**Product**
A driverless, laser-guided pallet stacker for small factories and warehouses. It fetches, carries and stacks pallets without floor tape or wires.

**Why**
Customers lack night-shift drivers, and their aisles are too tight for full-size driverless trucks.

**Load and lift**
- 1,400 kg, load centre 600 mm from the fork heel
- 1,600 mm of lift, at 0.1 m/s or more fully laden
- Pallets of 1,000 x 1,200 mm on three runners, entered from the 1,000 mm end. The two openings reach from 72.5 to 355 mm either side of the middle, are 100 mm high and open to the floor

**Size and mass**
- At most 1,850 mm long, 1,100 mm wide and 850 kg with battery
- Passes a 2,300 mm opening at any fork height
- Turns within a radius of 1,400 mm

**Duty**
- Indoors, on dry concrete with sills of up to 10 mm
- 1.3 m/s empty
- Parked with full load and no power, it stays put on a 5 % slope
- 10 hours between charges, on the sites' 24 V chargers, by itself or by hand

**Safety**
- ISO 3691-4, among people on foot
- One lockable switch, reachable from outside, makes the truck dead

**Business**
- 400 trucks a year
- Works cost of at most EUR 13,000
- At most EUR 40,000 for all tooling, to be earned back in the first year
- Wearing wheels can be changed on site with hand tools
- Processes and suppliers are open

**Design reasoning**

**What the load asks**

1. The payload weighs 13.7 kN. I allow 143 kg for forks and carriage, so the lift raises 15.1 kN. The design mass is 680 kg, but my sum of the pieces comes to about 743 kg, so I use the heavier figure for wheel and brake loads.

**Standing under 1,400 kg**

2. *Counterbalanced or on legs?* The load's moment about the heel is 1,400 x 0.6 = 840 kg m. A whole 850 kg truck, all of it 700 mm ahead of the heel, gives only 595. So legs must run under the load.
3. *Beside the pallet or inside it?* Two 60 mm rollers beside a 1,000 mm pallet already make 1,120 mm, over the width limit. The legs therefore enter the openings under the forks. Forks 180 mm wide, centred 250 mm from the middle, span 160 to 340 mm and leave 15 mm outside. Lowered, their tops stand at 85 mm.
4. The legs are 50 mm S355 plate. Each ends in two 80 mm polyurethane rollers on rockers. The rear takes about 1,425 kg, or 356 kg a roller against a rating of 500. The rockers tilt 10.2° each way, so one roller can stand 104 x sin 10.2° = 18 mm above the other.

**Lifting within 2,300 mm**

5. A single mast suffices: its uprights end at 1,910 mm and still hold the upper rollers at full lift. A telescopic mast adds rails and rollers for height nobody asked for.
6. *One ram or two?* A central ram in the same line, 128 mm ahead of the heel, would overlap the steered wheel by 16 mm. Stood on the drive shelf at 440 mm, the same ram would reach 2,456 mm. So two rams stand at 180 mm either side. Leaf chains double their 800 mm stroke.
7. The rams carry 2 x 15.1 = 30.2 kN on two 40 mm bores (2,513 mm²), which is 120 bar; the pack gives 160. At 0.115 m/s the load takes 1.74 kW of the motor's 2.2 kW. Each chain carries 7.6 kN and breaks at 44, a factor of 5.8. A check valve holds the load, and hose-burst valves guard the cylinders.
8. Four combined rollers, 225 mm apart in height, guide the carriage. The payload alone puts 13.7 x 682 / (2 x 225) = 20.8 kN on each; the carriage brings it to about 21.5 kN.
9. Each fork is 6 mm sheet over two 20 mm bars. Their lower edge drops to 68 mm below the fork top at a solid 40 mm heel.

**One wheel that drives and steers**

10. The leg rollers cannot steer, so the truck must turn about a point on their axis. Two fixed driven wheels at the front would scrub sideways; one wheel that steers ±90° does not.
11. Traction: rolling at 2 % of 21 kN takes 420 N. A 4.8 N m motor through 24:1 gives about 110 N m, or 957 N at the 230 mm tyre. At 3,000 rpm that is 1.5 m/s. Tapered bearings carry the wheel shaft.
12. Steering at standstill takes about 5.5 kN x 0.7 x 75 mm / √8 = 102 N m. The geared servo and the 100:20 ring give 150 lasting and 300 peak. The slewing bearing's static rating is 76.8 kN.
13. Two sprung castors steady the body. Rigid ones could lift the drive wheel off an uneven floor. At 6 mm of preload and 123 N/mm each presses with 740 N, leaving about 4.5 kN on the drive wheel empty and 5.5 laden. A 2 mm shim comes out for every 2 mm of tyre wear.
14. The 7 N m spring brake acts through the gears: 7 x 24 / 0.115 = 1.46 kN. The 5 % slope asks 1.05 kN.

**Power, leads and stopping**

15. The 24 V, 180 Ah battery feeds everything through one plug and an outside lockable isolator. Behind it a 250 A fuse guards the drives and a 10 A fuse the controls. The isolator's second pole cuts the charging lead, through which a connected charger would otherwise keep the truck live. The traction motor's leads pass through the slewing bearing and twist there. The carriage's two leads run over the right chain wheel, beside the chain.
16. Stop buttons, front safety edge and corner scanners act on the drives through a safety module. It allows more than 0.1 m/s only with the fork top under 300 mm.

**Making 400 a year on EUR 40,000 of tools**

- Chassis, mast and carriage: laser- or flame-cut plate, sawn bar and rolled mast channel, welded. Bearing seats are machined after welding, so distortion does not reach them.
- Gear case and cover: sand-cast iron, because patterns are cheap and the shape must hold oil and three shafts.
- Gears: 16MnCr5, hobbed and case-hardened. The turntable is C45 and stays soft, as it turns slowly.
- Pins, shafts and spacers: turned.
- Body covers: 4 mm ABS. Moulds for metre-high covers would use up the tooling money. I give the body upright walls, so flat sheet can be laser-cut and bent hot. Only the console is vacuum-formed.
- Tower, head and brackets: bent sheet steel.
- Bought: motors, brake, bearings, wheels, hydraulics, chains, battery, sensors and electronics, except the chain wheels and a small lamp board.

**Assembly and wheel changes**

1. Weld the chassis and mast, machine the shelf, weld the carriage, paint.
2. Pin the bogies into the legs; fit springs, shims and castors.
3. Build the drive unit on the bench, bolt the slewing bearing under the shelf, raise the unit to it and mesh the steering pinion last.
4. Set the cylinders, lower the carriage in from above, then fit yokes, wheels and chains.
5. Fit power pack, pipes, electronics and battery.
6. Add tower, scanners and bumper; slide the bonded hood on from the front and drive its six screws.

For a load roller, raise and prop the forks, jack up the leg, loosen the bogie pin's set screw, remove stop screw and pin, and lift the bogie out. Then loosen the outer rocker's two set screws and slip it off. The battery slides out forwards.

**Check against the brief**

- Payload 1,400 kg: to be tested. Estimates are 140 MPa at the fork weld and 185 at the leg's surface. The mast track sees about 780 MPa of contact pressure with a 1.25 shock, against 797 allowed: a thin margin, so the channel's yield strength must be certified or a harder steel chosen. The fatigue life of fork weld and leg has yet to be worked out.
- Lift 1,600 mm: met, 2 x 800 mm of stroke. Laden speed 0.115 m/s: to be tested.
- Pallet entry: met by size, 15 mm clear above and outside; whether the truck docks that accurately is to be tested. These forks do not enter the 800 mm end of a EUR pallet.
- Length 1,640 mm and width 989 mm: met, against 1,850 and 1,100.
- Height: met, 2,060 mm with forks down and 2,086 over the chain keepers at full lift, under a 2,300 mm opening.
- Mass: 680 kg intended, about 743 kg summed before chains, cables, oil and paint. The limit of 850 leaves 107 kg for these. To be weighed.
- Turning radius: met, 1,224 mm over the bumper's corner, of 1,400 allowed.
- Speed 1.5 m/s: met by gearing, where 1.3 is asked.
- Sills of 10 mm: missed from a standstill with full load. The two load rollers that meet a sill together carry 7 kN and need 7 x 26.5 / 30 = 6.2 kN of push; the drive peaks at 300 / 0.115 = 2.6 kN. At a run: to be tested. Would the buyer ramp the sills, 10 mm over 100? The push then falls to about 7 x 10 / 100 = 0.7 kN. Castors rise 12 mm but drop only 5, so they hang briefly while the drive wheel is on the sill.
- 5 % slope: to be tested. The brake gives 1.46 kN against 1.05, but the tyre must also grip, at about 0.2 with the forks down and more with the load raised.
- Ten hours: not shown. 4,320 Wh / 420 W = 10.3 h, but only with the battery run flat: ten hours take 97 % of it, which leaves only 3 % for reserve and ageing. The mean draw and the usable charge are to be measured; unless the draw proves lower, the battery must grow.
- 24 V charging, by dock and by hand socket: both are fitted. Whether the sites' chargers suit a lithium battery is to be tested.
- ISO 3691-4: missed. The small corner scanners reach only PL b where detecting people asks PL d, and a 30 mm edge cannot cover a stop from 1.5 m/s. Dearer PL d scanners must replace the small ones, and more of them must watch the fork side, which the front corners cannot see; their places and fields have to be worked out. Until all of these are fitted, the truck belongs in closed-off areas.
- Lockable switch: met. One pole cuts the truck off the battery and the other the charging lead, so a connected charger reaches no further than the charge fuse and the switch. The charger's own leads stay live until it is disconnected.
- Hand-tool wheel changes: met for the load rollers, if spares come with their bearings pressed in. Drive wheel and castors come out below a raised truck: to be tested.
- Works cost of EUR 13,000 and tooling of EUR 40,000: not costed, so neither is shown. Welded plate, hot-bent covers and bought units are meant to keep them down. To earn the full tooling sum back in the first year, each of 400 trucks must yield EUR 100; suppliers' prices have to settle this before release.

Other trade-offs:

- Empty, with forks right up, a leg lifts at an estimated 0.53 m/s² sideways; curves are held to 0.5.
- The brake stops the empty truck at about 1.7 m/s² (1,460 N on 743 kg and some 100 kg for the spinning rotor). With the forks right up, the legs lift at 1.95. Both tipping margins are too thin to drive on, so with raised forks the safety module allows only 0.1 m/s, where even a dead stop lifts the centre of gravity by just 0.1² / (2 x 9.81) = 0.5 mm. With that centre some 800 mm up, toppling sideways takes 800 x (0.53 / 9.81)² / 2 = 1.2 mm. Stacking takes seconds longer.
- Each ram stands 889 mm unguided at full lift. As a plain cantilever it buckles at 26 kN against 15.1, so it needs a load test. Yet its top is not free: chain strands only 2,029 - 1,914 = 115 mm long tie it to the guided carriage. A load that merely kept pointing at the rod's root would need 4 x 26 = 104 kN to buckle it, and these strands pull back harder.
- At full lift the carriage top, at 2,050 mm, hides part of the lidar's rear view. Whether it still sees enough to hold its position there has to be worked out for each site.

**Not yet a stacker to walk beside**

The model that follows still has the small scanners, and none on the fork side. That holds up its release; so do the rams' load test, the fatigue sums, the running time, the costing and the buyer's answer on the sills.

design.py (build123d, millimetres) builds the pieces and their assembly, and ends with product, the parts list, where each made piece names the folder of its shop programs. Its other words: bodies: what moves as one, the first standing still; joins: how the copies of a body hold; joints: a tree, each at 0 in the pose drawn; stops: copies that meet at the end of a range; couples: gears, screws, belts and cables; rolls: how it runs on the floor; springs: their two ends; cables: drawn only; order: each copy with the way it comes from, and how far; show: about six seconds of the product at work; along: threaded on before the wire is fixed; carries: the load of its use; yearly: how many are made in a year; spec: the ratings, loads, sizes and flows of such a product; drives: what moves each axis; tools: tool points with their payload; tolerances: datums, sizes and fits that matter, by piece. Part 1 of 5:

FILE: design.py
"""Driverless laser-guided pallet stacker: 1,400 kg, single mast, 1,600 mm of lift.

x points forward from the forks' heel, y to the truck's left, z up from the floor.
"""
import math
from functools import cache

from build123d import *


CLEAR = {3: 3.4, 4: 4.5, 5: 5.5, 6: 6.6, 8: 9, 10: 11, 12: 13.5}  # ISO 273 clearance holes
SUNK = {4: 9, 5: 11.2, 6: 13.5, 8: 18}  # countersinks for ISO 10642
CLINCH = {4: (5.4, 7.9), 5: (6.4, 8.7)}  # self-clinching nuts: hole and body
SIDES, HANDS = (1, -1), ("left", "right")
UP, DOWN, FORE, AFT, LEFT, RIGHT = (0, 0, 1), (0, 0, -1), (1, 0, 0), (-1, 0, 0), (0, 1, 0), (0, -1, 0)
LOW = (Align.CENTER, Align.CENTER, Align.MIN)

# ---- Lift
LIFT, LOWERED, FORK_TOP = 1600, 85, 1223
LIFTED = FORK_TOP - LOWERED
# The wide forks, 680 over both, are for 1,000 x 1,200 pallets on three runners, whose openings reach from 72.5 to 355 beside the middle.
FORK_L, FORK_W, FORK_H, FORK_T, FORK_R, FORK_Y = 1150, 180, 55, 6, 8, 250
NOSE_L, NOSE_W, NOSE_T, NOSE_H, NOSE_RELIEF = 100, 100, 5, 42, 6
FORK_BAR_T, FORK_BAR_L, FORK_BAR_TOP, HEEL_H = 20, 1040, 15, 68  # the bars deepen toward the heel
FORK_SCREWS = [(-1000, -30), (-1000, -45)]
BACK_X, BACK_T, BACK_TOP, CHEEK_T = 40, 20, 365, 15
BACK_FACE = BACK_X + BACK_T
# The solid heel: its height, and its inner edge and arch from the fork's middle. The rated load gives 140 MPa at the corners of the fork's weld
HEEL_TOP, HEEL_INSIDE, HEEL_GAP = 100, 110, FORK_W / 2 - FORK_T - FORK_BAR_T
FORK_CABLE, FORK_CABLE_D = (BACK_X / 2, 30), 10.5  # the tip sensor's lead rises through the heel
BRACKET_Y, BRACKET_T = 240, 20
# Over the fork top, and as far apart as the mast keeps them at full lift. Under the rated load each bears 21.5 kN on 37 of tread:
# 695 MPa on the track, and 780 with a shock of 1.25, where S355 shakes down up to 797
MAST_ROLLERS = (-15, 210)
MAST_ROLLER_D, MAST_ROLLER_W, STUB_D, STUB_L, BRACKET_REACH = 88.4, 40, 45, 13, 38
LUG_Z, LUG_T, LIMIT_Y, PAD_X, PAD_H = 165, 20, BRACKET_Y + BRACKET_T / 2, 77, 9
OVERRUN = 10  # the rams end the lift; the top stop stands this far beyond, and only keeps the carriage in the mast
JUNCTION_AT, PALLET_SWITCH_AT = (68, 254), (0, -5)

MAST_X, MAST_DEPTH, MAST_FLANGE, MAST_WALL, MAST_Y, MAST_TOP = 68, 130, 63, 20, 330, 1910  # the uprights end over the tie, and keep the high rollers at full lift
MAST_FRONT, MAST_MID = MAST_X + MAST_DEPTH, MAST_X + MAST_DEPTH / 2
TIE_T, TIE_H, TOWER_TOP = 20, 30, 1880
MAST_STRIP_Y, MAST_STRIP_W, MAST_STRIP_T = 305, 25, 8
RAM_X, RAM_Y, ROD_D, BORE_D, BARREL_D, BARREL_TOP = 128, 180, 30, 40, 50, 1140
CHAIN_R, SHEAVE_R, SHEAVE_W, SHEAVE_Z, CABLE_TRACK = 46, 52, 46, 1798, 17
YOKE_W, YOKE_L, YOKE_GAP, YOKE_DROP, YOKE_BASE, YOKE_RISE = 45, 75, 50.2, 78, 22, 22
YOKE_LOCK, YOKE_PIN_D = (YOKE_L + YOKE_GAP) / 4, 25
KEEPER_T, KEEPER_W, KEEPER_GAP, KEEPER_SCREWS = 3, 30, 2, [(0, -26), (0, -44)]
STAY_Z, STAY_T, STAY_X, SADDLE_PITCH, SADDLE_GAP = 930, 20, RAM_X + 10, 84, 1
PORT_Z, PORT_OUT, NIPPLE_H, OILWAY_D = 120, 42, 40, 9  # the oil enters under the piston

# ---- Chassis
LEG_W, LEG_Z, LEG_T, LEG_END, LEG_HEEL_X, LEG_HEEL_Y = 116, 20, 50, -785, 66, RAM_Y - 44
LEG_FLARE, LEG_WINDOW_R = 40, 14  # the leg widens under the mast on long radii, which are dressed smooth: 140 MPa under the rated load, 185 at the surface
LEG_TOP = LEG_Z + LEG_T
FOOT_Y, FOOT_W, FOOT_T = 172, 150, 10  # the strap that ties leg and upright together
LEG_RIB_Y, LEG_RIB_T = 214, 20  # carries the leg's moment past the mast roller's window
ROLLER_D, ROLLER_W, BOGIE_X, ROLLER_PITCH, ROLLER_GAP, PIN_D, ROLLER_SHIM = 80, 60, -670, 104, 86, 20, 2
ROCKER_T, ROCKER_H, ROCKER_BUSH_D, PIN_END_D, TILT_R, TILT_PIN_D, TILT_HOLE_D = 10, 40, 23, 16, 28, 8, 18  # the stop is an M8 screw
BOGIE_TILT = round(math.degrees((TILT_HOLE_D - TILT_PIN_D) / 2 / TILT_R), 1)
GUARD_X, GUARD_T, GUARD_HALF, CROSS_T, WING_T = 72, 8, 135, 30, 3
LOW_SWITCH, LOW_SWITCH_GAP, LOW_SWITCH_WAY = (-100, 300 - HEEL_H), 3, 128  # sees the carriage plate while the fork top is under 300
WING, WING_H = [(GUARD_X + GUARD_T, 118), (97, 118), (MAST_FRONT - 2, FOOT_Y - 1)], 348
SHELF_Z, SHELF_T, SHELF_HALF, SHELF_BORE, REGISTER, REGISTER_D = 420, 20, 318, 160, 4, 210.15
SHELF_TOP, SHELF_TIES = SHELF_Z + SHELF_T, [(x, s * y) for x, y in ((260, 240), (350, 170)) for s in SIDES]  # holes for clamping, and then for cable ties
BULKHEAD_T, DECK_Z, DECK_T, DECK_FRONT = 10, 1310, 20, 260
BULKHEAD_FACE, DECK_TOP = MAST_FRONT + BULKHEAD_T, DECK_Z + DECK_T
GUSSET_Y, GUSSET_T = 300, 10
REAR_X, REAR_T = 125, 6
EYE = (140, 366)
ISOLATOR, ISOLATOR_SIZE = (-363, 1018), (56, 84, 64)  # on the right rear plate, outside the hood
ISOLATOR_STUDS = [(-14, -14), (14, -14), (14, 14)]  # across and up from its stem: battery, truck and charging lead
PIN_LOCK, FOOT_SOCKET = (LEG_W + ROLLER_GAP) / 4, 20.5  # set screws of the bogie pins and the cylinder's seat
WIRE_BOX, WIRE_BOX_SIZE, WIRE_OUT, ENCODER_PITCH = (84, 174), (34, 46, 70), 17, 60  # draw-wire encoder on the left leg
ENCODER_SCREWS = [(WIRE_BOX[0], WIRE_BOX[1] + s * ENCODER_PITCH / 2) for s in SIDES]

# ---- Sprung castors, all. Each presses with 740 N and 123 N/mm, so the drive wheel keeps 4.5 kN empty and 5.5 kN laden.
# The fitter shims each castor until its collar stands BUMP under the guide, and takes a shim out for every 2 mm that the drive tyre wears.
CASTOR, CASTOR_H, CASTOR_D, CASTOR_W, CASTOR_TRAIL, CASTOR_TOP = (311, 262), 150, 115, 55, 36, (104, 116)
CASTOR_HOLES = [(a * 40, b * 46) for a in SIDES for b in SIDES]
CASTOR_PLATE_Z, CASTOR_PLATE_T, SHOE_T, SHOE_GAP = 257, 15, 12, 0.5
CASTOR_SHIMS, CASTOR_SHIM_T = 4, 2
STEM_D, COLLAR_D, COLLAR_H, GUIDE_D, GUIDE_BORE, GUIDE_L, BUSH_D, BUSH_L, BUMP, REBOUND = 40, 54, 6, 60, 42, 164, 44, 40, 12, 5
SPRING_WIRE, SPRING_D, SPRING_COILS, SPRING_FREE = 11, 85, 3, 93
SHOE_Z = CASTOR_H + CASTOR_SHIMS * CASTOR_SHIM_T
SHOE_TOP = SHOE_Z + SHOE_T
SPRING_L, GUIDE_Z = CASTOR_PLATE_Z - SHOE_TOP, SHOE_TOP + COLLAR_H + BUMP
STEM_L = COLLAR_H + BUMP + GUIDE_L + REBOUND

# ---- The body's plan: a flat, a crown, a short flat, the corner and the side
FRONT_X, HALF_W, FLAT_HALF, CROWN_R, CROWN_ANGLE, CORNER_R = 430, 397, 100, 1500, 8, 90
_crown = math.radians(CROWN_ANGLE)
LINK = (HALF_W - FLAT_HALF - CROWN_R * math.sin(_crown) - CORNER_R * (1 - math.sin(_crown))) / math.cos(_crown)
PLAN = [(FLAT_HALF, 0), (CROWN_R * _crown, CROWN_R), (LINK, 0), (CORNER_R * (math.pi / 2 - _crown), CORNER_R), (400, 0)]  # length, radius
SIDE_S = sum(length for length, _ in PLAN[:4])
DIAGONAL_S = SIDE_S - CORNER_R * math.pi / 4
SKIRT_Z, SKIRT_TOP, SKIRT_T = 35, 272, 8
CORNER_LIGHT, CORNER_LIGHT_Z, CORNER_LIGHT_H, CORNER_LENS_T = (277, 570), 230, 17, 3
LIGHT_SLOTS = [(CORNER_LIGHT[0] + 4, 304), (326, CORNER_LIGHT[1] - 4)]  # behind the lens
RIB_ZS, RIB_T, RIB_OUT, RIB_START, RIB_END, RIB_POST = (76, 121), 6, 14, 62, REAR_X + 20, 12
SCANNER_W, SCANNER_H, SCANNER_OUT, SCANNER_TOP, SCANNER_HOOD_T = 60, 86, 42, 164, 3
SCANNER_LEAD_Z, SCANNER_LEAD_D, SCANNER_SOCKET = 142, 30, 10  # the lead's M12 plug passes through the skirt
SCANNER_GAP, SCANNER_PITCH, SCANNER_FEET = 2, 44, [(-15, s * 75) for s in SIDES]  # two screws pull and two push, and level the scanner by 3 degrees each way
SCANNER_PULL, SCANNER_PUSH = [(0, s * SCANNER_PITCH / 2) for s in SIDES], [(s * SCANNER_PITCH / 2, 0) for s in SIDES]
SCANNER_HOOD_TOP = SCANNER_TOP + SCANNER_GAP + SCANNER_HOOD_T
BUMPER_X, BUMPER_HALF, BUMPER_R, BUMPER_END, BUMPER_Z, BUMPER_H, EDGE_DEPTH, CARRIER_T = 490, 494.5, 125, 155, 38, 36, 30, 8
EDGE_END, EDGE_CAP_L = 295, 60
BUMPER_FRONT_Y, BUMPER_SIDE_X, BUMPER_LEAD_X, SPACER_D = 45, 235, 310, 24

# ---- Covers
SHELL_T, BOND = 4, 0.1
SHELL_Z = SKIRT_TOP + 2
SHELL_EDGE = [(312, SHELL_Z, 35), (108, 474, 70), (116, 720, 1500), (162, 1066, 70), (275, 1160, 600)]  # along the plan, height, radius
STOP_Z, STOP_CUP_D, STOP_SUNK, LAMP_Z, STRIP_ZS, STRIP_W, LENS_T = 1160, 54, 14, 999, (532, 915), 22, 5
SIDE_STOP, PUCK, FLAP, CHARGER = (242, 1209), (232, 1121), (250, 980), (235, 510)
CHARGER_SIZE, FLAP_SIZE, FLAP_CUT, FLAP_SCREWS = (146, 92), (120, 100), (96, 70), [(0, s * 43) for s in SIDES]
DOCK_BAR, DOCK_BARS, DOCK_SCREWS = (106, 18), [(0, s * 16, -6) for s in SIDES], [(a * 58, b * 38) for a in SIDES for b in SIDES]
DOCK_Y, SOCKET_Y, DOCK_BRACKET_T, DOCK_BODY, DOCK_DEPTH, DOCK_FLANGE = 393, 387, 6, (124, 62), 18, 3  # dock and socket stand on the chassis, just inside the hood
GRILLE = [(r * math.cos(a), z + r * math.sin(a)) for z in (450, 490) for r, a in ((0, 0), *[(6, math.radians(60 * k)) for k in range(6)])]
HOOD_REST_Y, HOOD_REST = 80, (60, 20, 12)
BUTTON_HOLE, GROMMET_HOLE = 22.3, 12  # the buttons follow IEC 60947-5-1
BOSS_Y, BOSS_ZS, BOSS_SIZE, INSERT_D = 378, (330, 780, 1270), (30, 30), 7
SLOPE, CONSOLE_AT, CONSOLE_H, CONSOLE_REAR, CONSOLE_EDGE, CONSOLE_DISH = 40, (320, 1286), 20, -88, 12, 2
DISPLAY, DISPLAY_SIZE, DISPLAY_CUT = (16, -222), (145, 204), (133, 192)
BUTTONS = [(u, y) for u in (-32, 48) for y in (172, 242, 312)]
CONSOLE_T, CONSOLE_PLATE_T = 3.6, 2  # the wall that is left of a 4 mm sheet, and its backing

# ---- Tower and head
TOWER_X, TOWER_FRONT, TOWER_HALF, TOWER_Z, TOWER_T = MAST_FRONT + TIE_T, 315, 70, 1120, 3
TOWER_COVER_T, TOWER_COVER_Z, TOWER_CHAMFER, TOWER_SCREW_X, TOWER_SCREW_ZS = 2, 1285, 16, 280, (1372, 1610, 1848)
TOWER_BOLTS = [(s * 40, z) for z in (1145, 1280, TOWER_TOP - TIE_H / 2) for s in SIDES]
HEAD_XS, HEAD_HALF, HEAD_KNEE, HEAD_TOP, HEAD_TOP_HALF, HEAD_RAKE, HOOD_T, HEAD_PLATE_T = (200, 370), 98, 1952, 2005, 76, 13, 2, 3
HOOD_SCREWS = [(x, TOWER_TOP + 16) for x in (225, 348)]
LIDAR_X, LIDAR_Z, LIDAR_TOP, LEVEL_T, POST_H = 284, 1938, 2060, 5, 50
LIDAR_POSTS = [(LIDAR_X + 63 * math.cos(a), 63 * math.sin(a)) for a in map(math.radians, (45, 135, 225, 315))]
LIDAR_SCREWS = [(LIDAR_X + 38 * math.cos(a), 38 * math.sin(a)) for a in map(math.radians, (60, 180, 300))]
AERIAL, SOUNDER_X = (228, -48), 324
SPOT_X, SPOT_DROP, SPOT_TILT = 356, 58, 30
SPOT_LEAD = (SPOT_X, -62)
CAMERA_Z, CAMERA_OUT, CAMERA_W, CAMERA_TILT, CAMERA_LEAD = 1708, 36, 56, 35, (250, 1610)
CAMERA_SCREWS, CAMERA_BRACKET_T = [(s * 13, 12) for s in SIDES], 2

# ---- Drive unit, all. In the gearbox y runs up from the wheel's axis and z across from its middle.
STEER_X, WHEEL_D, WHEEL_W = 252, 230, 75
FAST_M, FAST_TEETH, SLOW_M, SLOW_TEETH, STEER_M, STEER_TEETH, BACKLASH = 1.5, (19, 102), 2, (17, 76), 2.5, (20, 100), 0.12
LAY_Y = SLOW_M * sum(SLOW_TEETH) / 2
MOTOR_Y = LAY_Y + FAST_M * sum(FAST_TEETH) / 2
STEER_Y = STEER_M * sum(STEER_TEETH) / 2
CASE_R, CASE_TOP_R, CASE_WALL, CASE_BACK, CASE_FLOOR, SPLIT, CASE_PAD, PAD_HALF, DRAFT = 94, 69, 12, 40, 52, 100, 257, 70, 1.5
MOTOR_SEAT, MOTOR_PILOT, NOSE_Z, COVER_T, BRAKE_SEAT, SPOT_FACE = 42, 60, 24, 10, 112, 2
MAIN_Z, LAY_Z, SLOW_ZS, FAST_ZS = 34, 46, (59, 81), (85, 98)
FLANGE_D, FLANGE_ZS, WHEEL_PILOT, WHEEL_WEB = 96, (10, 22), 45, 13
WHEEL_BOLTS = [(36 * math.cos(a), 36 * math.sin(a)) for a in map(math.radians, range(0, 360, 72))]
MOTOR_BOLT_R, LAY_WINDOW_D, PULLER_HOLES = 45, 16, [(0, s * 35) for s in SIDES]
MOTOR_BOLTS = [(MOTOR_BOLT_R * a, MOTOR_Y + MOTOR_BOLT_R * b) for a, b in ((1, 0), (0, 1), (-1, 0), (0, -1))]
LAY_WINDOWS = [(s * (MOTOR_Y - LAY_Y - MOTOR_BOLT_R), 0) for s in SIDES]  # a key reaches the lowest motor screw through the lay gear
BRAKE_D, BRAKE_L, BRAKE_SUNK, HUB_L = 114, 45, 6, 20
BRAKE_BOLTS = [(50 * math.cos(a), MOTOR_Y + 50 * math.sin(a)) for a in map(math.radians, (90, 210, 330))]
_bolt_r, _bolt_top_r = CASE_R - CASE_WALL / 2, CASE_TOP_R - CASE_WALL / 2
COVER_BOLTS = [(s * r * math.cos(math.radians(a)), y + r * math.sin(math.radians(a))) for s in SIDES for r, y, a in ((_bolt_r, 0, -65), (_bolt_r, 0, -10), (_bolt_r, LAY_Y, 0), (_bolt_top_r, MOTOR_Y, 17), (_bolt_top_r, MOTOR_Y, 68))]
COVER_DOWELS = [(_bolt_r - 1, 25), (1 - _bolt_r, 60)]
OIL_PLUGS = [(52, 46), (0, -68), (-58, 132)]  # filling and level, drain, breather
PAD_BOLTS, PAD_DOWELS = [(s * 56, z) for s in SIDES for z in (57, 85)], [(s * 30, 70) for s in SIDES]
TABLE_Z, TABLE_T, TABLE_HUB, TABLE_BORE = WHEEL_D / 2 + CASE_PAD, 22, 5, 64
SLEW_BORE, SLEW_D, SLEW_H, SLEW_RACE, SLEW_SUNK = 90, 210, 25, 148, 8.6  # crossed roller ring RU148X
SLEW_Z = TABLE_Z + TABLE_T + TABLE_HUB
SLEW_INNER = [(56 * math.cos(a), 56 * math.sin(a)) for a in map(math.radians, range(0, 360, 30))]
SLEW_OUTER = [(93.5 * math.cos(a), 93.5 * math.sin(a)) for a in map(math.radians, range(15, 360, 30))]
PEG_R, PEG_D, PEG_H, STEER_RANGE = 114, 16, 10, 90  # the switches trip at about 92 degrees, the stops meet at 100
STEER_STOPS, STEER_SWITCHES = ([(STEER_X + s * PEG_R * math.sin(a), -PEG_R * math.cos(a)) for s in SIDES] for a in map(math.radians, (STEER_RANGE + 18, STEER_RANGE + 6)))
GEARMOTOR_BOLTS, GEARMOTOR_PILOT, PINION_Z = [(a * 33, b * 33) for a in SIDES for b in SIDES], 60, TABLE_Z + 1
BEARINGS = {6203: (17, 40, 12), 6204: (20, 47, 14), 6305: (25, 62, 17), 30205: (25, 52, 16.25), 30207: (35, 72, 18.25)}  # ISO 15 and ISO 355
TAPER_RINGS, TAIL_SHIM = {30205: (15, 13), 30207: (17, 15)}, 0.5  # widths of cone and cup; the shim is chosen for 0 to 0.05 of end play
TIGHT, SHRUNK = 0.005, 0.01  # on the radius: a shaft under a bearing is k5, a bore that grips one is N7
OUTPUT_SEAT, LAY_SEAT = 30.04, 20.03  # the gears are pressed on cold and oiled, with about 35 and 20 kN, and hold 400 and 200 N m without their keys
OUTPUT_LEAD, OUTPUT_GRIP = 29.98, 73  # the output gear slides by hand down to this height, and so finds its key before it is pressed
SUPPORT_RING = (25.05, 34, 4)  # bore, outside and length: the tail cone's shoulder, clear of the lay gear
SUPPORT_Z = FAST_ZS[1] + 1
TAIL_Z = SUPPORT_Z + SUPPORT_RING[2]
SEAL_D, SEAL_W = 45, 8  # the seal's land is induction-hardened and plunge-ground, free of lead, to DIN 3760
KEYWAYS = {12: (4, 1.8), 20: (6, 2.8), 30: (8, 3.3)}  # DIN 6885: width, and depth in the hub

# ---- Power and control, all
PACK, PACK_BOLTS = (286, 272), [(a * 64, b * 36) for a in SIDES for b in SIDES]
BATTERY_SIZE, BATTERY_Y, BATTERY_Z, TRAY_T, CLAMP_T = (182, 420, 450), -115, 520, 5, 3
BATTERY_TOP = BATTERY_Z + BATTERY_SIZE[2]
TRAY_ROOM, TRAY_FLANGE, BATTERY_PAD, PAD_GAP, SIDE_SCREW = 4, 52, (60, 20, 5), 4.4, (358, BATTERY_Z + 19)
TRAY_BOLTS = [(BATTERY_Y + d, BATTERY_Z - 32) for d in (-140, 20, 180)]
RETAINER_T, RETAINER_SCREWS, DRIVER_HOLE = 5, [(s * 110, BATTERY_Z - 20) for s in SIDES], 16
CLAMP_Y = BATTERY_Y - 60
CLAMP_BOLTS = [(CLAMP_Y + s * 22, BATTERY_TOP + 24) for s in SIDES]
PLUG_SIZE, PLUG_NOSE, PLUG_POLES, PLUG_FOOT, PLUG_AT = (70, 108, 33), 41, 35, 4, (51, 105)  # a half of the 350 A pair; the socket's rear end, from the middle of the lid
PLUG_SCREWS = [(0, -15), (0, -43)]
PANEL_T, PANEL_ZS, PANEL_HALF, PANEL_LEG, UNIT_FOOT = 6, (1020, 1300), 320, (104, 208, 760), 5
PANEL_FACE = BULKHEAD_FACE + PANEL_T
PANEL_BOLTS = [*[(y, z) for s in SIDES for y, z in ((s * 256, 1030), (s * 90, 1290))], (192, 800)]
UNITS = {  # middle across and up; width, height and depth; columns and rows of studs, and of keyed sockets
    "Controller": (-205, 1212, 190, 110, 55, (0, 0), (9, 2)), "Safety module": (-262, 1090, 104, 70, 60, (0, 0), (6, 2)), "Converter": (18, 1068, 100, 50, 36, (0, 0), (5, 2)),
    "Traction drive": (142, 1212, 104, 110, 52, (5, 1), (6, 1)), "Pump drive": (260, 1212, 104, 110, 52, (4, 1), (5, 1)), "Steering drive": (270, 1090, 100, 60, 36, (2, 1), (5, 1)),
    "Main contactor": (132, 880, 54, 60, 40, (2, 1), (1, 1)), "Main fuse": (124, 990, 32, 70, 40, (1, 2), (0, 0)), "Control fuse": (82, 1068, 20, 50, 40, (1, 2), (0, 0)),
    "Fuse block": (156, 1085, 116, 60, 40, (3, 2), (0, 0)), "Charge fuse": (184, 990, 32, 70, 40, (1, 2), (0, 0)), "Minus bar": (184, 886, 44, 70, 40, (2, 3), (0, 0)),
    "Dock contactor": (-58, 1068, 44, 50, 40, (2, 1), (1, 1)), "Hood socket": (140, 799, 60, 44, 30, (0, 0), (3, 2))}
HOOD_BOX_Z, HOOD_BOX = 1075, (124, 46, 24, (0, 0), (7, 2))
BOARD, BOARD_SIZE, BOARD_T, BOARD_POST = (-140, 1085), (110, 80), 1.6, 10
BOARD_HOLES = [(a * (BOARD_SIZE[0] / 2 - 5), b * (BOARD_SIZE[1] / 2 - 5)) for a in SIDES for b in SIDES]
BOARD_PLUGS = {"supply": (39, 28), "signals": (-12, 30), **{name: (15 * k - 37.5, -29) for k, name in enumerate(("right corner", "light bar", "round lamp", "blue spot", "sounder", "left corner"))}}
PACK_PORT, PIPE_STRAIGHT = (15, -62), 35  # a cutting ring and its nut need 31 of straight pipe
PIPE_HOLE, TEE_D, TEE_ARM, MAST_LEAD_HOLE, CORNER_WAY, FORK_LEAD_D, GLAND_H = (118, 735), 18, 22, (96, 500), (366, 347), 6, 18
BULKHEAD_GLANDS, CARRIAGE_GLANDS = ([(s * CABLE_TRACK - RAM_Y, z) for s in SIDES] for z in (1018, 255))  # they grip the fork leads at both ends


# ------------------------------------------------------------------ places and shared features
def flat(z):
    """Place of a level plate whose underside is at z."""
    return Pos(0, 0, z)


def level(side, z, t):
    """Place of a level plate that is drawn for the left side and turned over for the right."""
    return Pos(0, 0, z) if side > 0 else Pos(0, 0, z + t) * Rot(180, 0, 0)


def across(x, y=0, z=0):
    """Place of an upright plate drawn in y and z, whose rear face is at x."""
    return Location(Plane((x, y, z), LEFT, FORE))


def along(side, y, t, z=0):
    """Place of an upright plate drawn in x and z, whose inner face is y from the middle."""
    return Location(Plane((0, y + t if side > 0 else -y, z), FORE, RIGHT))


def facing(point, way):
    """Place of a piece whose z axis points this way."""
    return Location(Plane(point, FORE if way[0] == 0 else LEFT, way))


def holes(points, d, plane=Plane.XY, depth=None):
    """Round holes square to a plane: through all, or blind from the plane down, with a flat bottom."""
    with Locations(*[Location(plane) * Pos(*p) for p in points]):
        if depth is None:
            Cylinder(d / 2, 5000, mode=Mode.SUBTRACT)
        else:
            Cylinder(d / 2, depth, align=(Align.CENTER, Align.CENTER, Align.MAX), mode=Mode.SUBTRACT)


def lead_ins(points, d, plane):
    """Chamfers of 0.5 at the mouths of holes in a plane."""
    with Locations(*[Location(plane) * Pos(*p) for p in points]):
        Cone(d / 2 - 0.5, d / 2 + 0.5, 1, align=(Align.CENTER, Align.CENTER, Align.MAX), mode=Mode.SUBTRACT)


def rounded(points, r):
    """A closed outline with round corners; a point's third number is its own radius."""
    with BuildSketch(mode=Mode.PRIVATE) as outline:
        turning = sum(a[0] * b[1] - b[0] * a[1] for a, b in zip(points, points[1:] + points[:1]))
        Polygon(*[p[:2] for p in (points if turning > 0 else points[::-1])], align=None)
        for p in points:
            if radius := p[2] if len(p) > 2 else r:
                fillet(outline.vertices().sort_by_distance((*p[:2], 0))[0], radius)
    return outline.sketch


def both_ways(points):
    """Points of one half, followed by their images across the first axis."""
    return [*points, *[(p[0], -p[1], *p[2:]) for p in points[::-1]]]


def pad(width, height, r):
    return rounded(both_ways([(-width / 2, height / 2), (width / 2, height / 2)]), r)


def strip(points, t, r):
    """Section of bent sheet. The points are the corners of its left face, r is the inside radius."""
    line = [Vector(p) for p in points]
    ways = [(b - a).normalized() for a, b in zip(line, line[1:])]
    normals = [Vector(w.Y, -w.X) for w in ways]
    near, far = [(*points[0], 0)], [(*tuple(line[0] + normals[0] * t)[:2], 0)]
    for p, a, b in zip(line[1:], normals, normals[1:]):
        turns_left = a.cross(b).Z > 0
        near.append((p.X, p.Y, r if turns_left else r + t))
        far.append((*tuple(p + (a + b) * (t / (1 + a.dot(b))))[:2], r + t if turns_left else r))
    return rounded([*near, (*points[-1], 0), (*tuple(line[-1] + normals[-1] * t)[:2], 0), *far[::-1]], 0)


def turned(profile):
    """Half section, in radius and height, of a piece that is round about z."""
    return Plane.XZ * rounded(profile, 0)


def ring_profile(bore, d, z0, z1, edge=0.0):
    """Half section of a ring or disc with chamfered outer edges."""
    rim = [(d / 2 - edge, z0), (d / 2, z0 + edge), (d / 2, z1 - edge), (d / 2 - edge, z1)] if edge else [(d / 2, z0), (d / 2, z1)]
    return [(bore / 2, z0), *rim, (bore / 2, z1)]


def toothed(module, teeth):
    """Outline of an involute wheel, 20 degrees, with a tooth on +x."""
    pitch, angle = module * teeth / 2, math.radians(20)
    base, tip, root = pitch * math.cos(angle), pitch + module, pitch - 1.25 * module

    def half(r):
        a = math.acos(min(base / r, 1))
        return (math.pi * module / 2 - BACKLASH) / (2 * pitch) + math.tan(angle) - angle - math.tan(a) + a

    def at(r, a):
        return Vector(r * math.cos(a), r * math.sin(a))

    low = max(base, root + 0.25 * module)
    radii = [low + (tip - low) * (k / 4) ** 1.5 for k in range(5)]
    foot, edges = half(low) + 0.16 * module / root, []
    for k in range(teeth):
        a, b = 2 * math.pi * k / teeth, 2 * math.pi * (k + 1) / teeth
        edges += [Edge.make_line(at(root, a - foot), at(low, a - half(low))), Edge.make_spline([at(r, a - half(r)) for r in radii]),
                  Edge.make_three_point_arc(at(tip, a - half(tip)), at(tip, a), at(tip, a + half(tip))),
                  Edge.make_spline([at(r, a + half(r)) for r in radii[::-1]]), Edge.make_line(at(low, a + half(low)), at(root, a + foot)),
                  Edge.make_line(at(root, a + foot), at(root, b - foot))]
    return Face(Wire(edges))


def keyed_bore(d):
    """A bore through all with its keyway on +x."""
    width, depth = KEYWAYS[d]
    Cylinder(d / 2, 500, mode=Mode.SUBTRACT)
    Box(d / 2 + depth, width, 500, align=(Align.MIN, Align.CENTER, Align.CENTER), mode=Mode.SUBTRACT)


def key_seat(d, width, depth, length, z):
    """Floor of a DIN 6885 keyway on the +x side of a shaft."""
    with BuildSketch(Plane((d / 2 - depth, 0, z), UP, FORE), mode=Mode.PRIVATE) as seat:
        SlotOverall(length, width)
    return seat.sketch


def plan_point(s, inset=0.0):
    """The point s along the body's plan from the middle of the front, to the left if s is positive."""
    x, y, heading, rest = FRONT_X, 0, 0, abs(s)
    for length, radius in PLAN:
        step = min(rest, length)
        rest -= step
        if radius:
            x += radius * (math.cos(heading + step / radius) - math.cos(heading))
            y += radius * (math.sin(heading + step / radius) - math.sin(heading))
            heading += step / radius
        else:
            x, y = x - step * math.sin(heading), y + step * math.cos(heading)
    return x - inset * math.cos(heading), math.copysign(y - inset * math.sin(heading), s)


def side_s(x):
    """How far along the plan the side passes x."""
    return SIDE_S + plan_point(SIDE_S)[0] - x


def plan(inset, rear=0):
    """The body's plan, set in from its outside, back to x = rear."""
    marks = [sum(length for length, _ in PLAN[:k]) for k in range(1, 5)] + [side_s(rear)]
    marks = [-s for s in marks[::-1]] + marks
    with BuildSketch(mode=Mode.PRIVATE) as outline:
        with BuildLine():
            for k, (a, b) in enumerate(zip(marks, marks[1:])):
                if k % 2:
                    ThreePointArc(plan_point(a, inset), plan_point((a + b) / 2, inset), plan_point(b, inset))
                else:
                    Line(plan_point(a, inset), plan_point(b, inset))
            Line(plan_point(marks[-1], inset), plan_point(marks[0], inset))
        make_face()
    return outline.sketch


def wrapped(outline, inset, t):
    """Sheet t thick that follows the plan. Its outline is given along the plan and up, and its edges are square to it."""
    with BuildPart(mode=Mode.PRIVATE) as wall:
        extrude(plan(inset), amount=TOWER_TOP)
        extrude(plan(inset + t, -10), amount=TOWER_TOP, mode=Mode.SUBTRACT)
    fence = []
    for edge in outline.face().outer_wire().edges():
        count = max(4, round(edge.length / 7)) if abs((edge @ 0).X - (edge @ 1).X) > 1e-6 or edge.geom_type != GeomType.LINE else 1
        spots = [edge @ (k / count) for k in range(count + 1)]
        rails = [Edge.make_spline([Vector(*plan_point(p.X, depth), p.Y) for p in spots], parameters=list(range(count + 1))) for depth in (inset - 1, inset + t + 1)]
        fence.append(Face.make_surface_from_curves(*rails))
    parts = wall.part.solid().split(Shell(fence), keep=Keep.ALL)
    return min(parts, key=lambda part: part.volume)


def on_skin(s, z, inset=0.0):
    """Plane on the body's skin, with z pointing out and y up."""
    here, outside = Vector(*plan_point(s, inset), z), Vector(*plan_point(s, inset - 1), z)
    return Plane(here, Vector(UP).cross(outside - here), outside - here)


def rim_z(x):
    """Height of the console's sloping rim over x."""
    return CONSOLE_AT[1] - (x - CONSOLE_AT[0]) * math.tan(math.radians(SLOPE))


SHELL_INSET = -SHELL_T - BOND
CONSOLE = Location(Plane((CONSOLE_AT[0], 0, CONSOLE_AT[1]), Vector(FORE).rotate(Axis.Y, SLOPE), Vector(UP).rotate(Axis.Y, SLOPE)))
CONSOLE_FACE = CONSOLE_H - CONSOLE_DISH
GEARBOX = Location(Plane((STEER_X, 0, WHEEL_D / 2), AFT, LEFT))
SCANNERS = [Pos(*plan_point(s * DIAGONAL_S, -SCANNER_OUT)) * Rot(0, 0, s * 45) for s in SIDES]
CARRIAGE = Pos(0, 0, FORK_TOP)
PLAY = (MAST_DEPTH - 2 * MAST_WALL - MAST_ROLLER_D) / 2 - 0.05
STUBS = [(MAST_MID + (PLAY if z == MAST_ROLLERS[0] else -PLAY), z) for z in MAST_ROLLERS]  # the low roller bears forward, the high one back


def unit_holes(name):
    """Screw holes of an electric unit, about its middle."""
    width, height = UNITS[name][2:4]
    if width > 100 and height > 100:
        return [(a * (width / 2 - 10), b * (height / 2 + 7)) for a in SIDES for b in SIDES]
    return [(0, b * (height / 2 + 7)) for b in SIDES]


def terminals(width, height, depth, studs, sockets):
    """Studs and sockets of an electric unit about its middle, row by row from below."""
    low, high = 12 - height / 2, height / 2 - 12
    first_row = low + 22 * sockets[1]
    return ([(width * ((k + 0.5) / studs[0] - 0.5), first_row + (high - first_row) * row / max(studs[1] - 1, 1)) for row in range(studs[1]) for k in range(studs[0])],
            [(16 * (k + 0.5 - sockets[0] / 2), low + 18 * row) for row in range(sockets[1]) for k in range(sockets[0])])


UNIT_SCREWS = [(y + a, z + b) for name, (y, z, *_) in UNITS.items() for a, b in unit_holes(name)]


# ------------------------------------------------------------------ chassis and mast, one weldment
def leg_blank():
    half, y, web, outside = LEG_W / 2, FORK_Y, MAST_Y - MAST_WALL, MAST_Y + 24
    with BuildPart() as leg:
        extrude(rounded([(LEG_END, y - half, 35), (LEG_HEEL_X, y - half, 15), (LEG_HEEL_X, LEG_HEEL_Y), (MAST_FRONT - 25, LEG_HEEL_Y), (MAST_FRONT, FOOT_Y - 2), (MAST_FRONT, outside),
                         (LEG_HEEL_X, outside, 4), (LEG_HEEL_X, y + half, LEG_FLARE), (LEG_END, y + half, 35)], 6), amount=LEG_T)
        with BuildSketch():  # window for the bogie
            with Locations((BOGIE_X, y)):
                RectangleRounded(ROLLER_PITCH + ROLLER_D + 8, ROLLER_GAP, 8)
            side = [(BRACKET_REACH + 3, BRACKET_Y - 4, 6), (MAST_ROLLER_D / 2 + 2, MAST_Y - MAST_FLANGE - 6, 30), (MAST_ROLLER_D / 2 + 2, web + 8, LEG_WINDOW_R)]
            add(rounded([(MAST_MID + s * a, b, r) for s in SIDES for a, b, r in side[::s]], 0))  # the low mast roller dips into the leg
        extrude(amount=LEG_T, mode=Mode.SUBTRACT)
        outer = Plane((BOGIE_X, y + half, ROLLER_D / 2 - LEG_Z), FORE, LEFT)
        holes([(0, 0)], PIN_D, outer)
        lead_ins([(0, 0)], PIN_D, outer)
        with Locations(Location(outer) * Pos(TILT_R, 0)):
            CounterSinkHole(TILT_PIN_D / 2, SUNK[TILT_PIN_D] / 2, half, 90)
        holes([(BOGIE_X, y + PIN_LOCK)], 6, Plane.XY.offset(LEG_T), LEG_TOP - ROLLER_D / 2)
        holes([(RAM_X, RAM_Y)], FOOT_SOCKET)
        holes([(PAD_X, LIMIT_Y)], 6, Plane.XY.offset(LEG_T), 14)  # the carriage's bottom pad
    return leg.part


@cache
def make_left_leg():
    with BuildPart() as leg:
        add(leg_blank())
        holes(ENCODER_SCREWS, 6, Plane.XY.offset(LEG_T), 16)
    return leg.part


@cache
def make_right_leg():
    with BuildPart() as leg:
        add(mirror(leg_blank(), Plane.XZ, mode=Mode.PRIVATE))
    return leg.part


@cache
def make_leg_rib():  # welded to leg and mast foot, with its toe ground
    with BuildPart() as rib:
        extrude(rounded([(MAST_X, LEG_TOP), (MAST_FRONT, LEG_TOP), (MAST_FRONT, SHELF_Z), (MAST_FRONT - 30, SHELF_Z), (MAST_X, LEG_TOP + 15)], 0), amount=LEG_RIB_T)
    return rib.part


@cache
def make_cross_tie():
    with BuildPart() as tie:
        Box(CROSS_T, 2 * LEG_HEEL_Y, LEG_T - 10, align=LOW)
    return tie.part


@cache
def make_upright():
    with BuildPart() as upright:
        with BuildSketch():
            Rectangle(MAST_DEPTH, MAST_FLANGE, align=(Align.CENTER, Align.MIN))
            with Locations((0, MAST_WALL)):
                Rectangle(MAST_DEPTH - 2 * MAST_WALL, MAST_FLANGE, align=(Align.CENTER, Align.MIN), mode=Mode.SUBTRACT)
        extrude(amount=MAST_TOP - LEG_TOP)
    return upright.part


@cache
def make_mast_strip():  # stiffens the front flange between deck and tie
    with BuildPart() as bar:
        Box(MAST_STRIP_T, MAST_STRIP_W, TOWER_TOP - TIE_H - DECK_TOP, align=LOW)
    return bar.part


@cache
def make_mast_foot():  # takes the load's moment from the upright's front flange to the leg's end, on fillets of throat 6
    with BuildPart() as foot:
        Box(FOOT_T, FOOT_W, SHELF_Z - LEG_Z, align=LOW)
    return foot.part


@cache
def make_top_tie():
    with BuildPart() as tie:
        Box(2 * MAST_Y - 16, TIE_H, TIE_T, align=LOW)
        holes([(y, 0) for y, _ in TOWER_BOLTS[-2:]], 8)
        holes([(LIMIT_Y, 0)], 12)  # upper limit switch
        holes([(-LIMIT_Y, 0)], 10)  # the carriage's top stop
    return tie.part


@cache
def make_drive_guard():
    with BuildPart() as guard:
        extrude(rounded([(-GUARD_HALF, LEG_TOP - 5), (GUARD_HALF, LEG_TOP - 5), (GUARD_HALF, SHELF_TOP + 10), (-GUARD_HALF, SHELF_TOP + 10)], 2), amount=GUARD_T)
        holes([LOW_SWITCH], 12)
    return guard.part


@cache
def make_guard_wing():  # keeps fingers out of the steering gears
    with BuildPart() as wing:
        extrude(strip(WING, WING_T, WING_T), amount=WING_H)
    return wing.part


@cache
def make_castor_plate():
    with BuildPart() as plate:
        with BuildSketch():
            add(plan(SKIRT_T + 0.1, MAST_FRONT + FOOT_T))
            with Locations((0, CASTOR[1] - 62)):
                Rectangle(600, 300, align=Align.MIN, mode=Mode.INTERSECT)
        extrude(amount=CASTOR_PLATE_T)
        holes([CASTOR], GUIDE_D + 0.3)
        holes([CORNER_WAY], 24)
    return plate.part


GUIDE = [(BUSH_D / 2 + 0.5, 0), (GUIDE_D / 2, 0), (GUIDE_D / 2, GUIDE_L), (BUSH_D / 2 + 0.5, GUIDE_L), (BUSH_D / 2, GUIDE_L - 0.5), (BUSH_D / 2, GUIDE_L - BUSH_L), (GUIDE_BORE / 2, GUIDE_L - BUSH_L),
         (GUIDE_BORE / 2, BUSH_L), (BUSH_D / 2, BUSH_L), (BUSH_D / 2, 0.5)]
SPIGOT_D, STEM_THREAD = 30, 32
CASTOR_STEM = [(0, 4 - SHOE_T), (SPIGOT_D / 2 - 1, 4 - SHOE_T), (SPIGOT_D / 2, 5 - SHOE_T), (SPIGOT_D / 2, 0), (COLLAR_D / 2, 0), (COLLAR_D / 2, COLLAR_H), (STEM_D / 2 - 0.025, COLLAR_H),
               (STEM_D / 2 - 0.025, STEM_L - 2), (STEM_D / 2 - 1, STEM_L), (0, STEM_L)]


@cache
def make_castor_guide():  # welded on the plate's upper side, clear of the spring
    with BuildPart() as guide:
        revolve(turned(GUIDE), Axis.Z)
    return guide.part


@cache
def make_castor_shoe():  # its rear edge slides along the mast foot and keeps it from turning
    rear, (length, width) = MAST_FRONT + FOOT_T + SHOE_GAP - CASTOR[0], CASTOR_TOP
    with BuildPart() as shoe:
        extrude(rounded(both_ways([(rear, width / 2 - 12, 4), (-length / 2, width / 2), (length / 2, width / 2)]), 10), amount=SHOE_T)
        holes([(0, 0)], SPIGOT_D + 0.3)
        holes(CASTOR_HOLES, 8)
    return shoe.part


@cache
def make_castor_shim():
    with BuildPart() as shim:
        extrude(pad(*CASTOR_TOP, 10), amount=CASTOR_SHIM_T)
        holes(CASTOR_HOLES, CLEAR[8])
    return shim.part


@cache
def make_castor_stem():  # welded round its collar and its spigot; the collar is the bump stop
    with BuildPart() as stem:
        revolve(turned(CASTOR_STEM), Axis.Z)
        holes([(0, 0)], 16, Plane.XY.offset(STEM_L), STEM_THREAD)
    return stem.part


@cache
def make_castor_spring():
    with BuildPart() as spring:
        revolve(turned(ring_profile(SPRING_D - 2 * SPRING_WIRE, SPRING_D, 0, SPRING_L)), Axis.Z)
    return spring.part


@cache
def make_gusset():
    low, rear = CASTOR_PLATE_Z + CASTOR_PLATE_T, MAST_FRONT + FOOT_T
    with BuildPart() as gusset:
        extrude(rounded([(rear, low), (350, low), (350, SHELF_Z), (rear, SHELF_Z)], 0), amount=GUSSET_T)
    return gusset.part


@cache
def make_drive_shelf():
    with BuildPart() as shelf:
        with BuildSketch():
            add(plan(42, MAST_FRONT))
            Rectangle(2 * FRONT_X, 2 * SHELF_HALF, mode=Mode.INTERSECT)
            add(rounded(both_ways([(GUARD_X + GUARD_T, GUARD_HALF - 8), (105, GUARD_HALF - 8), (MAST_FRONT, 177)]), 0))
        extrude(amount=SHELF_T)
        holes([(STEER_X, 0)], SHELF_BORE)
        holes([(STEER_X, 0)], REGISTER_D, Plane.XY.offset(REGISTER), REGISTER)  # register of the slewing bearing
        holes([(STEER_X + a, b) for a, b in SLEW_OUTER], 8)
        holes([(CASTOR[0], s * CASTOR[1]) for s in SIDES], 30)  # way in for the castors' stem screws
        holes([(STEER_X, STEER_Y)], GEARMOTOR_PILOT)
        holes([(STEER_X + a, STEER_Y + b) for a, b in GEARMOTOR_BOLTS], 6)
        holes([(PACK[0] + a, PACK[1] + b) for a, b in PACK_BOLTS], 8)
        holes(STEER_STOPS, 10)
        holes(STEER_SWITCHES, 12)
        holes(SHELF_TIES, 7)
        holes([(LOW_SWITCH_WAY, LOW_SWITCH[0])], 20)  # the forks-low switch's lead
    return shelf.part


@cache
def make_bulkhead():
    half = MAST_Y - 12
    arch = [(s * 42, z, r) for s in (-1, 1) for z, r in ((SHELF_TOP, 0), (SHELF_TOP + 70, 15))[::-s]]  # over the slewing bearing's inner screws
    with BuildPart() as bulkhead:
        extrude(rounded([(-half, SHELF_TOP), *arch, (half, SHELF_TOP), (half, DECK_Z), (-half, DECK_Z)], 0), amount=BULKHEAD_T)
        holes([MAST_LEAD_HOLE], 30)
        holes([PIPE_HOLE], TEE_D + 0.5)
        holes(TRAY_BOLTS + CLAMP_BOLTS, 8)
        holes(PANEL_BOLTS, 6)
        holes(BULKHEAD_GLANDS, 12)
    return bulkhead.part


@cache
def make_cylinder_stay():  # the chain's anchor in it is set from the fork side, with the forks down
    half = SADDLE_PITCH / 2 + 14
    with BuildPart() as stay:
        extrude(rounded(both_ways([(STAY_X, half, 2), (MAST_FRONT, half, 0)]), 0), amount=STAY_T)
        holes([(RAM_X, 0)], BARREL_D + 0.1)
        holes([(RAM_X + CHAIN_R, 0)], CLEAR[12])
        holes([(s * SADDLE_PITCH / 2, STAY_T / 2) for s in SIDES], 8, Plane((STAY_X, 0, 0), RIGHT, AFT), 20)
    return stay.part


@cache
def make_rear_plate():
    with BuildPart() as plate:
        edge = HALF_W - SKIRT_T
        extrude(rounded([(MAST_Y, LEG_TOP), (edge, LEG_TOP), (edge, SKIRT_TOP + 4), (HALF_W - 1, SKIRT_TOP + 4), (HALF_W - 1, DECK_Z), (MAST_Y, DECK_Z)], 0), amount=REAR_T)
        holes([(BOSS_Y, z) for z in BOSS_ZS], CLEAR[6] + 0.4)
    return plate.part


@cache
def make_isolator_plate():  # the right rear plate
    with BuildPart() as plate:
        add(make_rear_plate())
        holes([(-ISOLATOR[0], ISOLATOR[1])], BUTTON_HOLE)
    return plate.part


@cache
def make_charger_bracket():  # carries the dock or the hand charger's socket
    rear, (width, height) = REAR_X + REAR_T - CHARGER[0], CHARGER_SIZE
    with BuildPart() as bracket:
        with BuildSketch():
            add(rounded(both_ways([(rear, height / 2 + 10, 0), (width / 2 + 8, height / 2 + 10)]), 8))
            RectangleRounded(DOCK_BODY[0] + 1, DOCK_BODY[1] + 1, 8, mode=Mode.SUBTRACT)
        extrude(amount=DOCK_BRACKET_T)
        holes(DOCK_SCREWS, 4)
    return bracket.part


@cache
def make_top_deck():
    with BuildPart() as deck:
        extrude(rounded(both_ways([(MAST_FRONT, MAST_Y + 1, 0), (REAR_X - 2, MAST_Y + 1), (REAR_X - 2, HALF_W - 1), (DECK_FRONT, HALF_W - 1), (DECK_FRONT, TOWER_HALF + 5), (TOWER_X - 1, TOWER_HALF + 5)]), 2), amount=DECK_T)
        holes([(EYE[0], s * EYE[1]) for s in SIDES], 16)  # DIN 580 lifting eyes
    return deck.part


@cache
def make_tower_pad():
    with BuildPart() as pad:
        extrude(rounded([(-62, TOWER_Z), (62, TOWER_Z), (62, DECK_Z - 12), (-62, DECK_Z - 12)], 5), amount=TOWER_X - BULKHEAD_FACE)
        holes(TOWER_BOLTS[:4], 8)
    return pad.part


def light_outline(start, end, height):
    return Pos((start + end) / 2, CORNER_LIGHT_Z) * pad(end - start, height, 0.4 * height)


@cache
def make_skirt():
    with BuildPart() as skirt:
        extrude(Pos(0, 0, SKIRT_Z) * plan(0, REAR_X), amount=SKIRT_TOP - SKIRT_Z)
        extrude(plan(SKIRT_T), amount=SKIRT_TOP, mode=Mode.SUBTRACT)
        for span in LIGHT_SLOTS:
            slot = wrapped(light_outline(*span, CORNER_LIGHT_H - 7), -1, SKIRT_T + 2)
            add([slot, slot.mirror(Plane.XZ)], mode=Mode.SUBTRACT)
        for s in SIDES:
            holes([(0, 0)], SCANNER_LEAD_D, on_skin(s * DIAGONAL_S, SCANNER_LEAD_Z, -1), 12)  # the scanner's lead
            for place in (BUMPER_FRONT_Y, side_s(BUMPER_SIDE_X)):
                holes([(0, 0)], 6, on_skin(s * place, BUMPER_Z + BUMPER_H / 2, -1), 12)
        holes([(0, 0)], 12, on_skin(-side_s(BUMPER_LEAD_X), BUMPER_Z + BUMPER_H / 2, -1), 12)  # the bumper's lead
    return skirt.part


def scanner_rib(nose):
    """Outline of a rib along the skirt that widens round the corner scanner."""
    with BuildSketch(mode=Mode.PRIVATE) as rib:
        add(plan(-RIB_OUT, RIB_END))
        with Locations((0, RIB_START)):
            Rectangle(600, 500, align=Align.MIN, mode=Mode.INTERSECT)
        add(SCANNERS[0] * rounded(both_ways([(-83, 100, 0), *nose]), 10))
        add(plan(-0.1), mode=Mode.SUBTRACT)
    return rib.sketch


def at_scanner(points):
    return [tuple((SCANNERS[0] * Pos(*p)).position)[:2] for p in points]


@cache
def make_scanner_guard():
    with BuildPart() as guard:
        extrude(scanner_rib([(-30, 70, 0), (17, 64), (38, 34)]), amount=RIB_T)
        holes(at_scanner([(0, 0)]), SCANNER_W)
    return guard.part


@cache
def make_scanner_seat():
    """The upper rib. It is open to the corner, so that the scanner comes out with its hood and its lead."""
    half = SCANNER_W / 2 + 3
    with BuildPart() as seat:
        extrude(scanner_rib([(-42, 90, 0), (7, 88), (28, half + 12, 6)]), amount=RIB_T)
        extrude(SCANNERS[0] * rounded(both_ways([(-half, half), (60, half)]), 6), amount=RIB_T, mode=Mode.SUBTRACT)
        holes(at_scanner(SCANNER_FEET), 5)
    return seat.part


@cache
def make_rib_post():  # closes the ends of the two ribs
    with BuildPart() as post:
        Box(RIB_POST, RIB_T, RIB_ZS[1] - RIB_ZS[0] - RIB_T, align=LOW)
    return post.part

@cache
def make_scanner_hood():
    top, t, rear = SCANNER_HOOD_TOP, SCANNER_HOOD_T, -SCANNER_W / 2 - 2
    foot = RIB_ZS[1] + RIB_T + t
    with BuildPart() as hood:
        extrude(Plane.YZ.offset(rear) * strip([(-86, foot), (-64, foot), (-45, top), (45, top), (64, foot), (86, foot)], t, t), amount=34)
        extrude(Plane.XZ * strip([(rear, top), (38, top), (38, foot)], t, t), amount=34, both=True)
        holes(SCANNER_PULL, CLEAR[4])
        holes(SCANNER_PUSH, 4)
        holes(SCANNER_FEET, CLEAR[5])
    return hood.part


# ------------------------------------------------------------------ bumper
CARRIER_X, CARRIER_Y = BUMPER_X - EDGE_DEPTH, BUMPER_HALF - EDGE_DEPTH
BUMPER_PATH = [(BUMPER_END, CARRIER_Y), (CARRIER_X, CARRIER_Y), (CARRIER_X, -CARRIER_Y), (BUMPER_END, -CARRIER_Y)]
BUMPER_MID = BUMPER_Z + BUMPER_H / 2
FRONT_POSTS = [facing((CARRIER_X, s * BUMPER_FRONT_Y, BUMPER_MID), FORE) for s in SIDES]
SIDE_POSTS = [facing((BUMPER_SIDE_X, s * CARRIER_Y, BUMPER_MID), (0, s, 0)) for s in SIDES]
FRONT_GAP, SIDE_GAP = CARRIER_X - CARRIER_T - FRONT_X, CARRIER_Y - CARRIER_T - HALF_W


@cache
def make_bumper_carrier():
    with BuildPart() as carrier:
        extrude(Pos(0, 0, BUMPER_Z) * strip(BUMPER_PATH, CARRIER_T, BUMPER_R - EDGE_DEPTH - CARRIER_T), amount=BUMPER_H)
        with Locations(*FRONT_POSTS, *SIDE_POSTS):
            CounterSinkHole(CLEAR[6] / 2, SUNK[6] / 2, CARRIER_T + 1, 90)
        holes([(0, 0)], 9, Plane(facing((BUMPER_LEAD_X, -CARRIER_Y, BUMPER_MID), RIGHT)), CARRIER_T)
    return carrier.part


def spacer(length, d=SPACER_D, screw=6):
    with BuildPart() as sleeve:
        revolve(turned(ring_profile(CLEAR[screw], d, 0, length)), Axis.Z)
    return sleeve.part


@cache
def make_front_spacer():
    return spacer(FRONT_GAP)


@cache
def make_side_spacer():
    return spacer(SIDE_GAP)


# ------------------------------------------------------------------ carriage, drawn about the fork top
FORK_SCREW_SEATS = [facing((x, s * FORK_W / 2, z), (0, s, 0)) for s in SIDES for x, z in FORK_SCREWS]  # they hold the bars for welding


@cache
def make_fork():
    half, land, root = FORK_W / 2, FORK_W / 2 - FORK_T - FORK_R, NOSE_L - FORK_L
    with BuildPart() as fork:
        extrude(Plane.YZ.offset(root) * strip([(-half, -FORK_H), (-half, 0), (half, 0), (half, -FORK_H)], FORK_T, FORK_R), amount=-root)
        tongue = [(root, land), (root - NOSE_RELIEF, land), (root - NOSE_RELIEF, half - 4), (1 - FORK_L, NOSE_W / 2 - 2, 12)]
        extrude(Pos(0, 0, -FORK_T) * rounded(both_ways(tongue), 0), amount=FORK_T)
        with BuildSketch():  # the load rollers rise into this window
            with Locations((BOGIE_X, 0)):
                RectangleRounded(ROLLER_PITCH + 56, ROLLER_GAP + 2, 14)
        extrude(amount=-FORK_T, mode=Mode.SUBTRACT)
        with Locations(*FORK_SCREW_SEATS):
            CounterSinkHole(CLEAR[5] / 2, SUNK[5] / 2, FORK_T + 1, 90)
    return fork.part


@cache
def make_fork_bar():
    low = 2 - FORK_H
    with BuildPart() as bar:
        extrude(rounded([(0, -HEEL_H), (0, -FORK_BAR_TOP), (-FORK_BAR_L, -FORK_BAR_TOP), (-FORK_BAR_L, low), (-600, low), (-100, -HEEL_H)], 0), amount=FORK_BAR_T)
        holes(FORK_SCREWS, 5)
    return bar.part


@cache
def make_fork_nose():
    """Its taper runs out flush with the fork's sides; the butt welds there are ground."""
    with BuildPart() as nose:
        extrude(strip([(NOSE_L - 2, -FORK_W / 2), (0, -NOSE_W / 2), (0, NOSE_W / 2), (NOSE_L - 2, FORK_W / 2)], NOSE_T, 8), amount=NOSE_H)
        holes([(0, NOSE_H / 2)], 12, Plane.YZ)
    return nose.part


JUNCTION_HOLES, SWITCH_HOLES = [(0, s * 31) for s in SIDES], [(s * 36, 0) for s in SIDES]
CARRIAGE_SCREWS = [(y + a, z + b) for (y, z), points in ((JUNCTION_AT, JUNCTION_HOLES), (PALLET_SWITCH_AT, SWITCH_HOLES)) for a, b in points]


@cache
def make_carriage_plate():
    half, inner, outer = FORK_Y + FORK_W / 2 + CHEEK_T, FORK_Y - HEEL_GAP, FORK_Y + HEEL_GAP + 18  # notches over the legs and their flare
    low = [(-half, -HEEL_H), *[p for a, b in ((-outer, -inner), (inner, outer)) for p in ((a, -HEEL_H), (a, -10, 8), (b, -10, 8), (b, -HEEL_H))], (half, -HEEL_H)]
    with BuildPart() as plate:
        with BuildSketch():
            add(rounded([*low, (half, BACK_TOP, 6), (-half, BACK_TOP, 6)], 0))
            with Locations((0, BACK_TOP - 24), (0, BACK_TOP - 57)):
                RectangleRounded(34, 18, 5, mode=Mode.SUBTRACT)
        extrude(amount=BACK_T)
        holes(CARRIAGE_GLANDS, 12)
        holes(CARRIAGE_SCREWS, 5)
    return plate.part


@cache
def make_cheek():
    top = BACK_TOP - 15
    with BuildPart() as plate:
        extrude(rounded([(0, -HEEL_H, 3), (BACK_X, -HEEL_H), (BACK_X, top), (BACK_X - 8, top), (0, top - 105, 20)], 0), amount=CHEEK_T)
    return plate.part


HEEL_LEAD_ENDS = [Plane((-FORK_CABLE[1], z, FORK_CABLE[0]), FORE, way) for z, way in ((HEEL_TOP, LEFT), (-FORK_T, RIGHT))]


@cache
def make_fork_heel():  # fork and bars are butt-welded to it right through, and the welds' toes are ground
    upper, lower = HEEL_LEAD_ENDS
    arch = [(s * HEEL_GAP, z, r) for s in (-1, 1) for z, r in ((-HEEL_H, 0), (-FORK_T, 10))[::-s]]  # over the leg
    with BuildPart() as heel:
        extrude(rounded([(-HEEL_INSIDE, -HEEL_H, 4), *arch, (FORK_W / 2, -HEEL_H), (FORK_W / 2, HEEL_TOP), (-HEEL_INSIDE, HEEL_TOP, 30)], 0), amount=BACK_X)
        holes([(0, 0)], 12, upper, 12)
        with Locations(lower):
            CounterSinkHole(FORK_CABLE_D / 2, SUNK[8] / 2, HEEL_TOP + FORK_T, 90)
    return heel.part


FLAG_X = MAST_FRONT - 13


@cache
def make_roller_bracket():
    front, foot, nose = MAST_MID + BRACKET_REACH, LEG_TOP + PAD_H - LOWERED, TOWER_TOP - TIE_H / 2 - 8 - LIFT - LOWERED
    ledge = nose - OVERRUN
    flag = [(front, ledge - 50), (MAST_FRONT - 3, ledge - 25), (MAST_FRONT - 3, ledge, 1), (FLAG_X, ledge, 1), (FLAG_X, nose + 18), (front, nose + 40, 15), (front, MAST_ROLLERS[1] + BRACKET_REACH, 15)]  # trips the limit switch; the top stop catches its ledge
    toe = [(MAST_MID - BRACKET_REACH, foot, 8), *[(MAST_MID + s * BRACKET_REACH, MAST_ROLLERS[0] - BRACKET_REACH, 15) for s in (-1, 1)]]
    with BuildPart() as bracket:
        extrude(rounded([(BACK_FACE, foot, 0), *toe, *flag, (BACK_FACE + 20, BACK_TOP - 5), (BACK_FACE, BACK_TOP - 5, 0)], 4), amount=BRACKET_T)
        holes(STUBS, STUB_D + 0.3)
    return bracket.part


WIRE_X, DRAW_WIRE = RAM_X - CHAIN_R, (WIRE_BOX[0], WIRE_BOX[1] - WIRE_OUT)


@cache
def make_chain_lug():
    with BuildPart() as lug:
        extrude(rounded([(BACK_FACE, RAM_Y - 34, 0), (WIRE_X + 15, RAM_Y - 34), (WIRE_X + 15, BRACKET_Y, 0), (BACK_FACE, BRACKET_Y, 0)], 8), amount=LUG_T)
        holes([(WIRE_X, RAM_Y)], CLEAR[12])
        holes([DRAW_WIRE], 6)  # for the eye of the draw wire, which is left out
    return lug.part
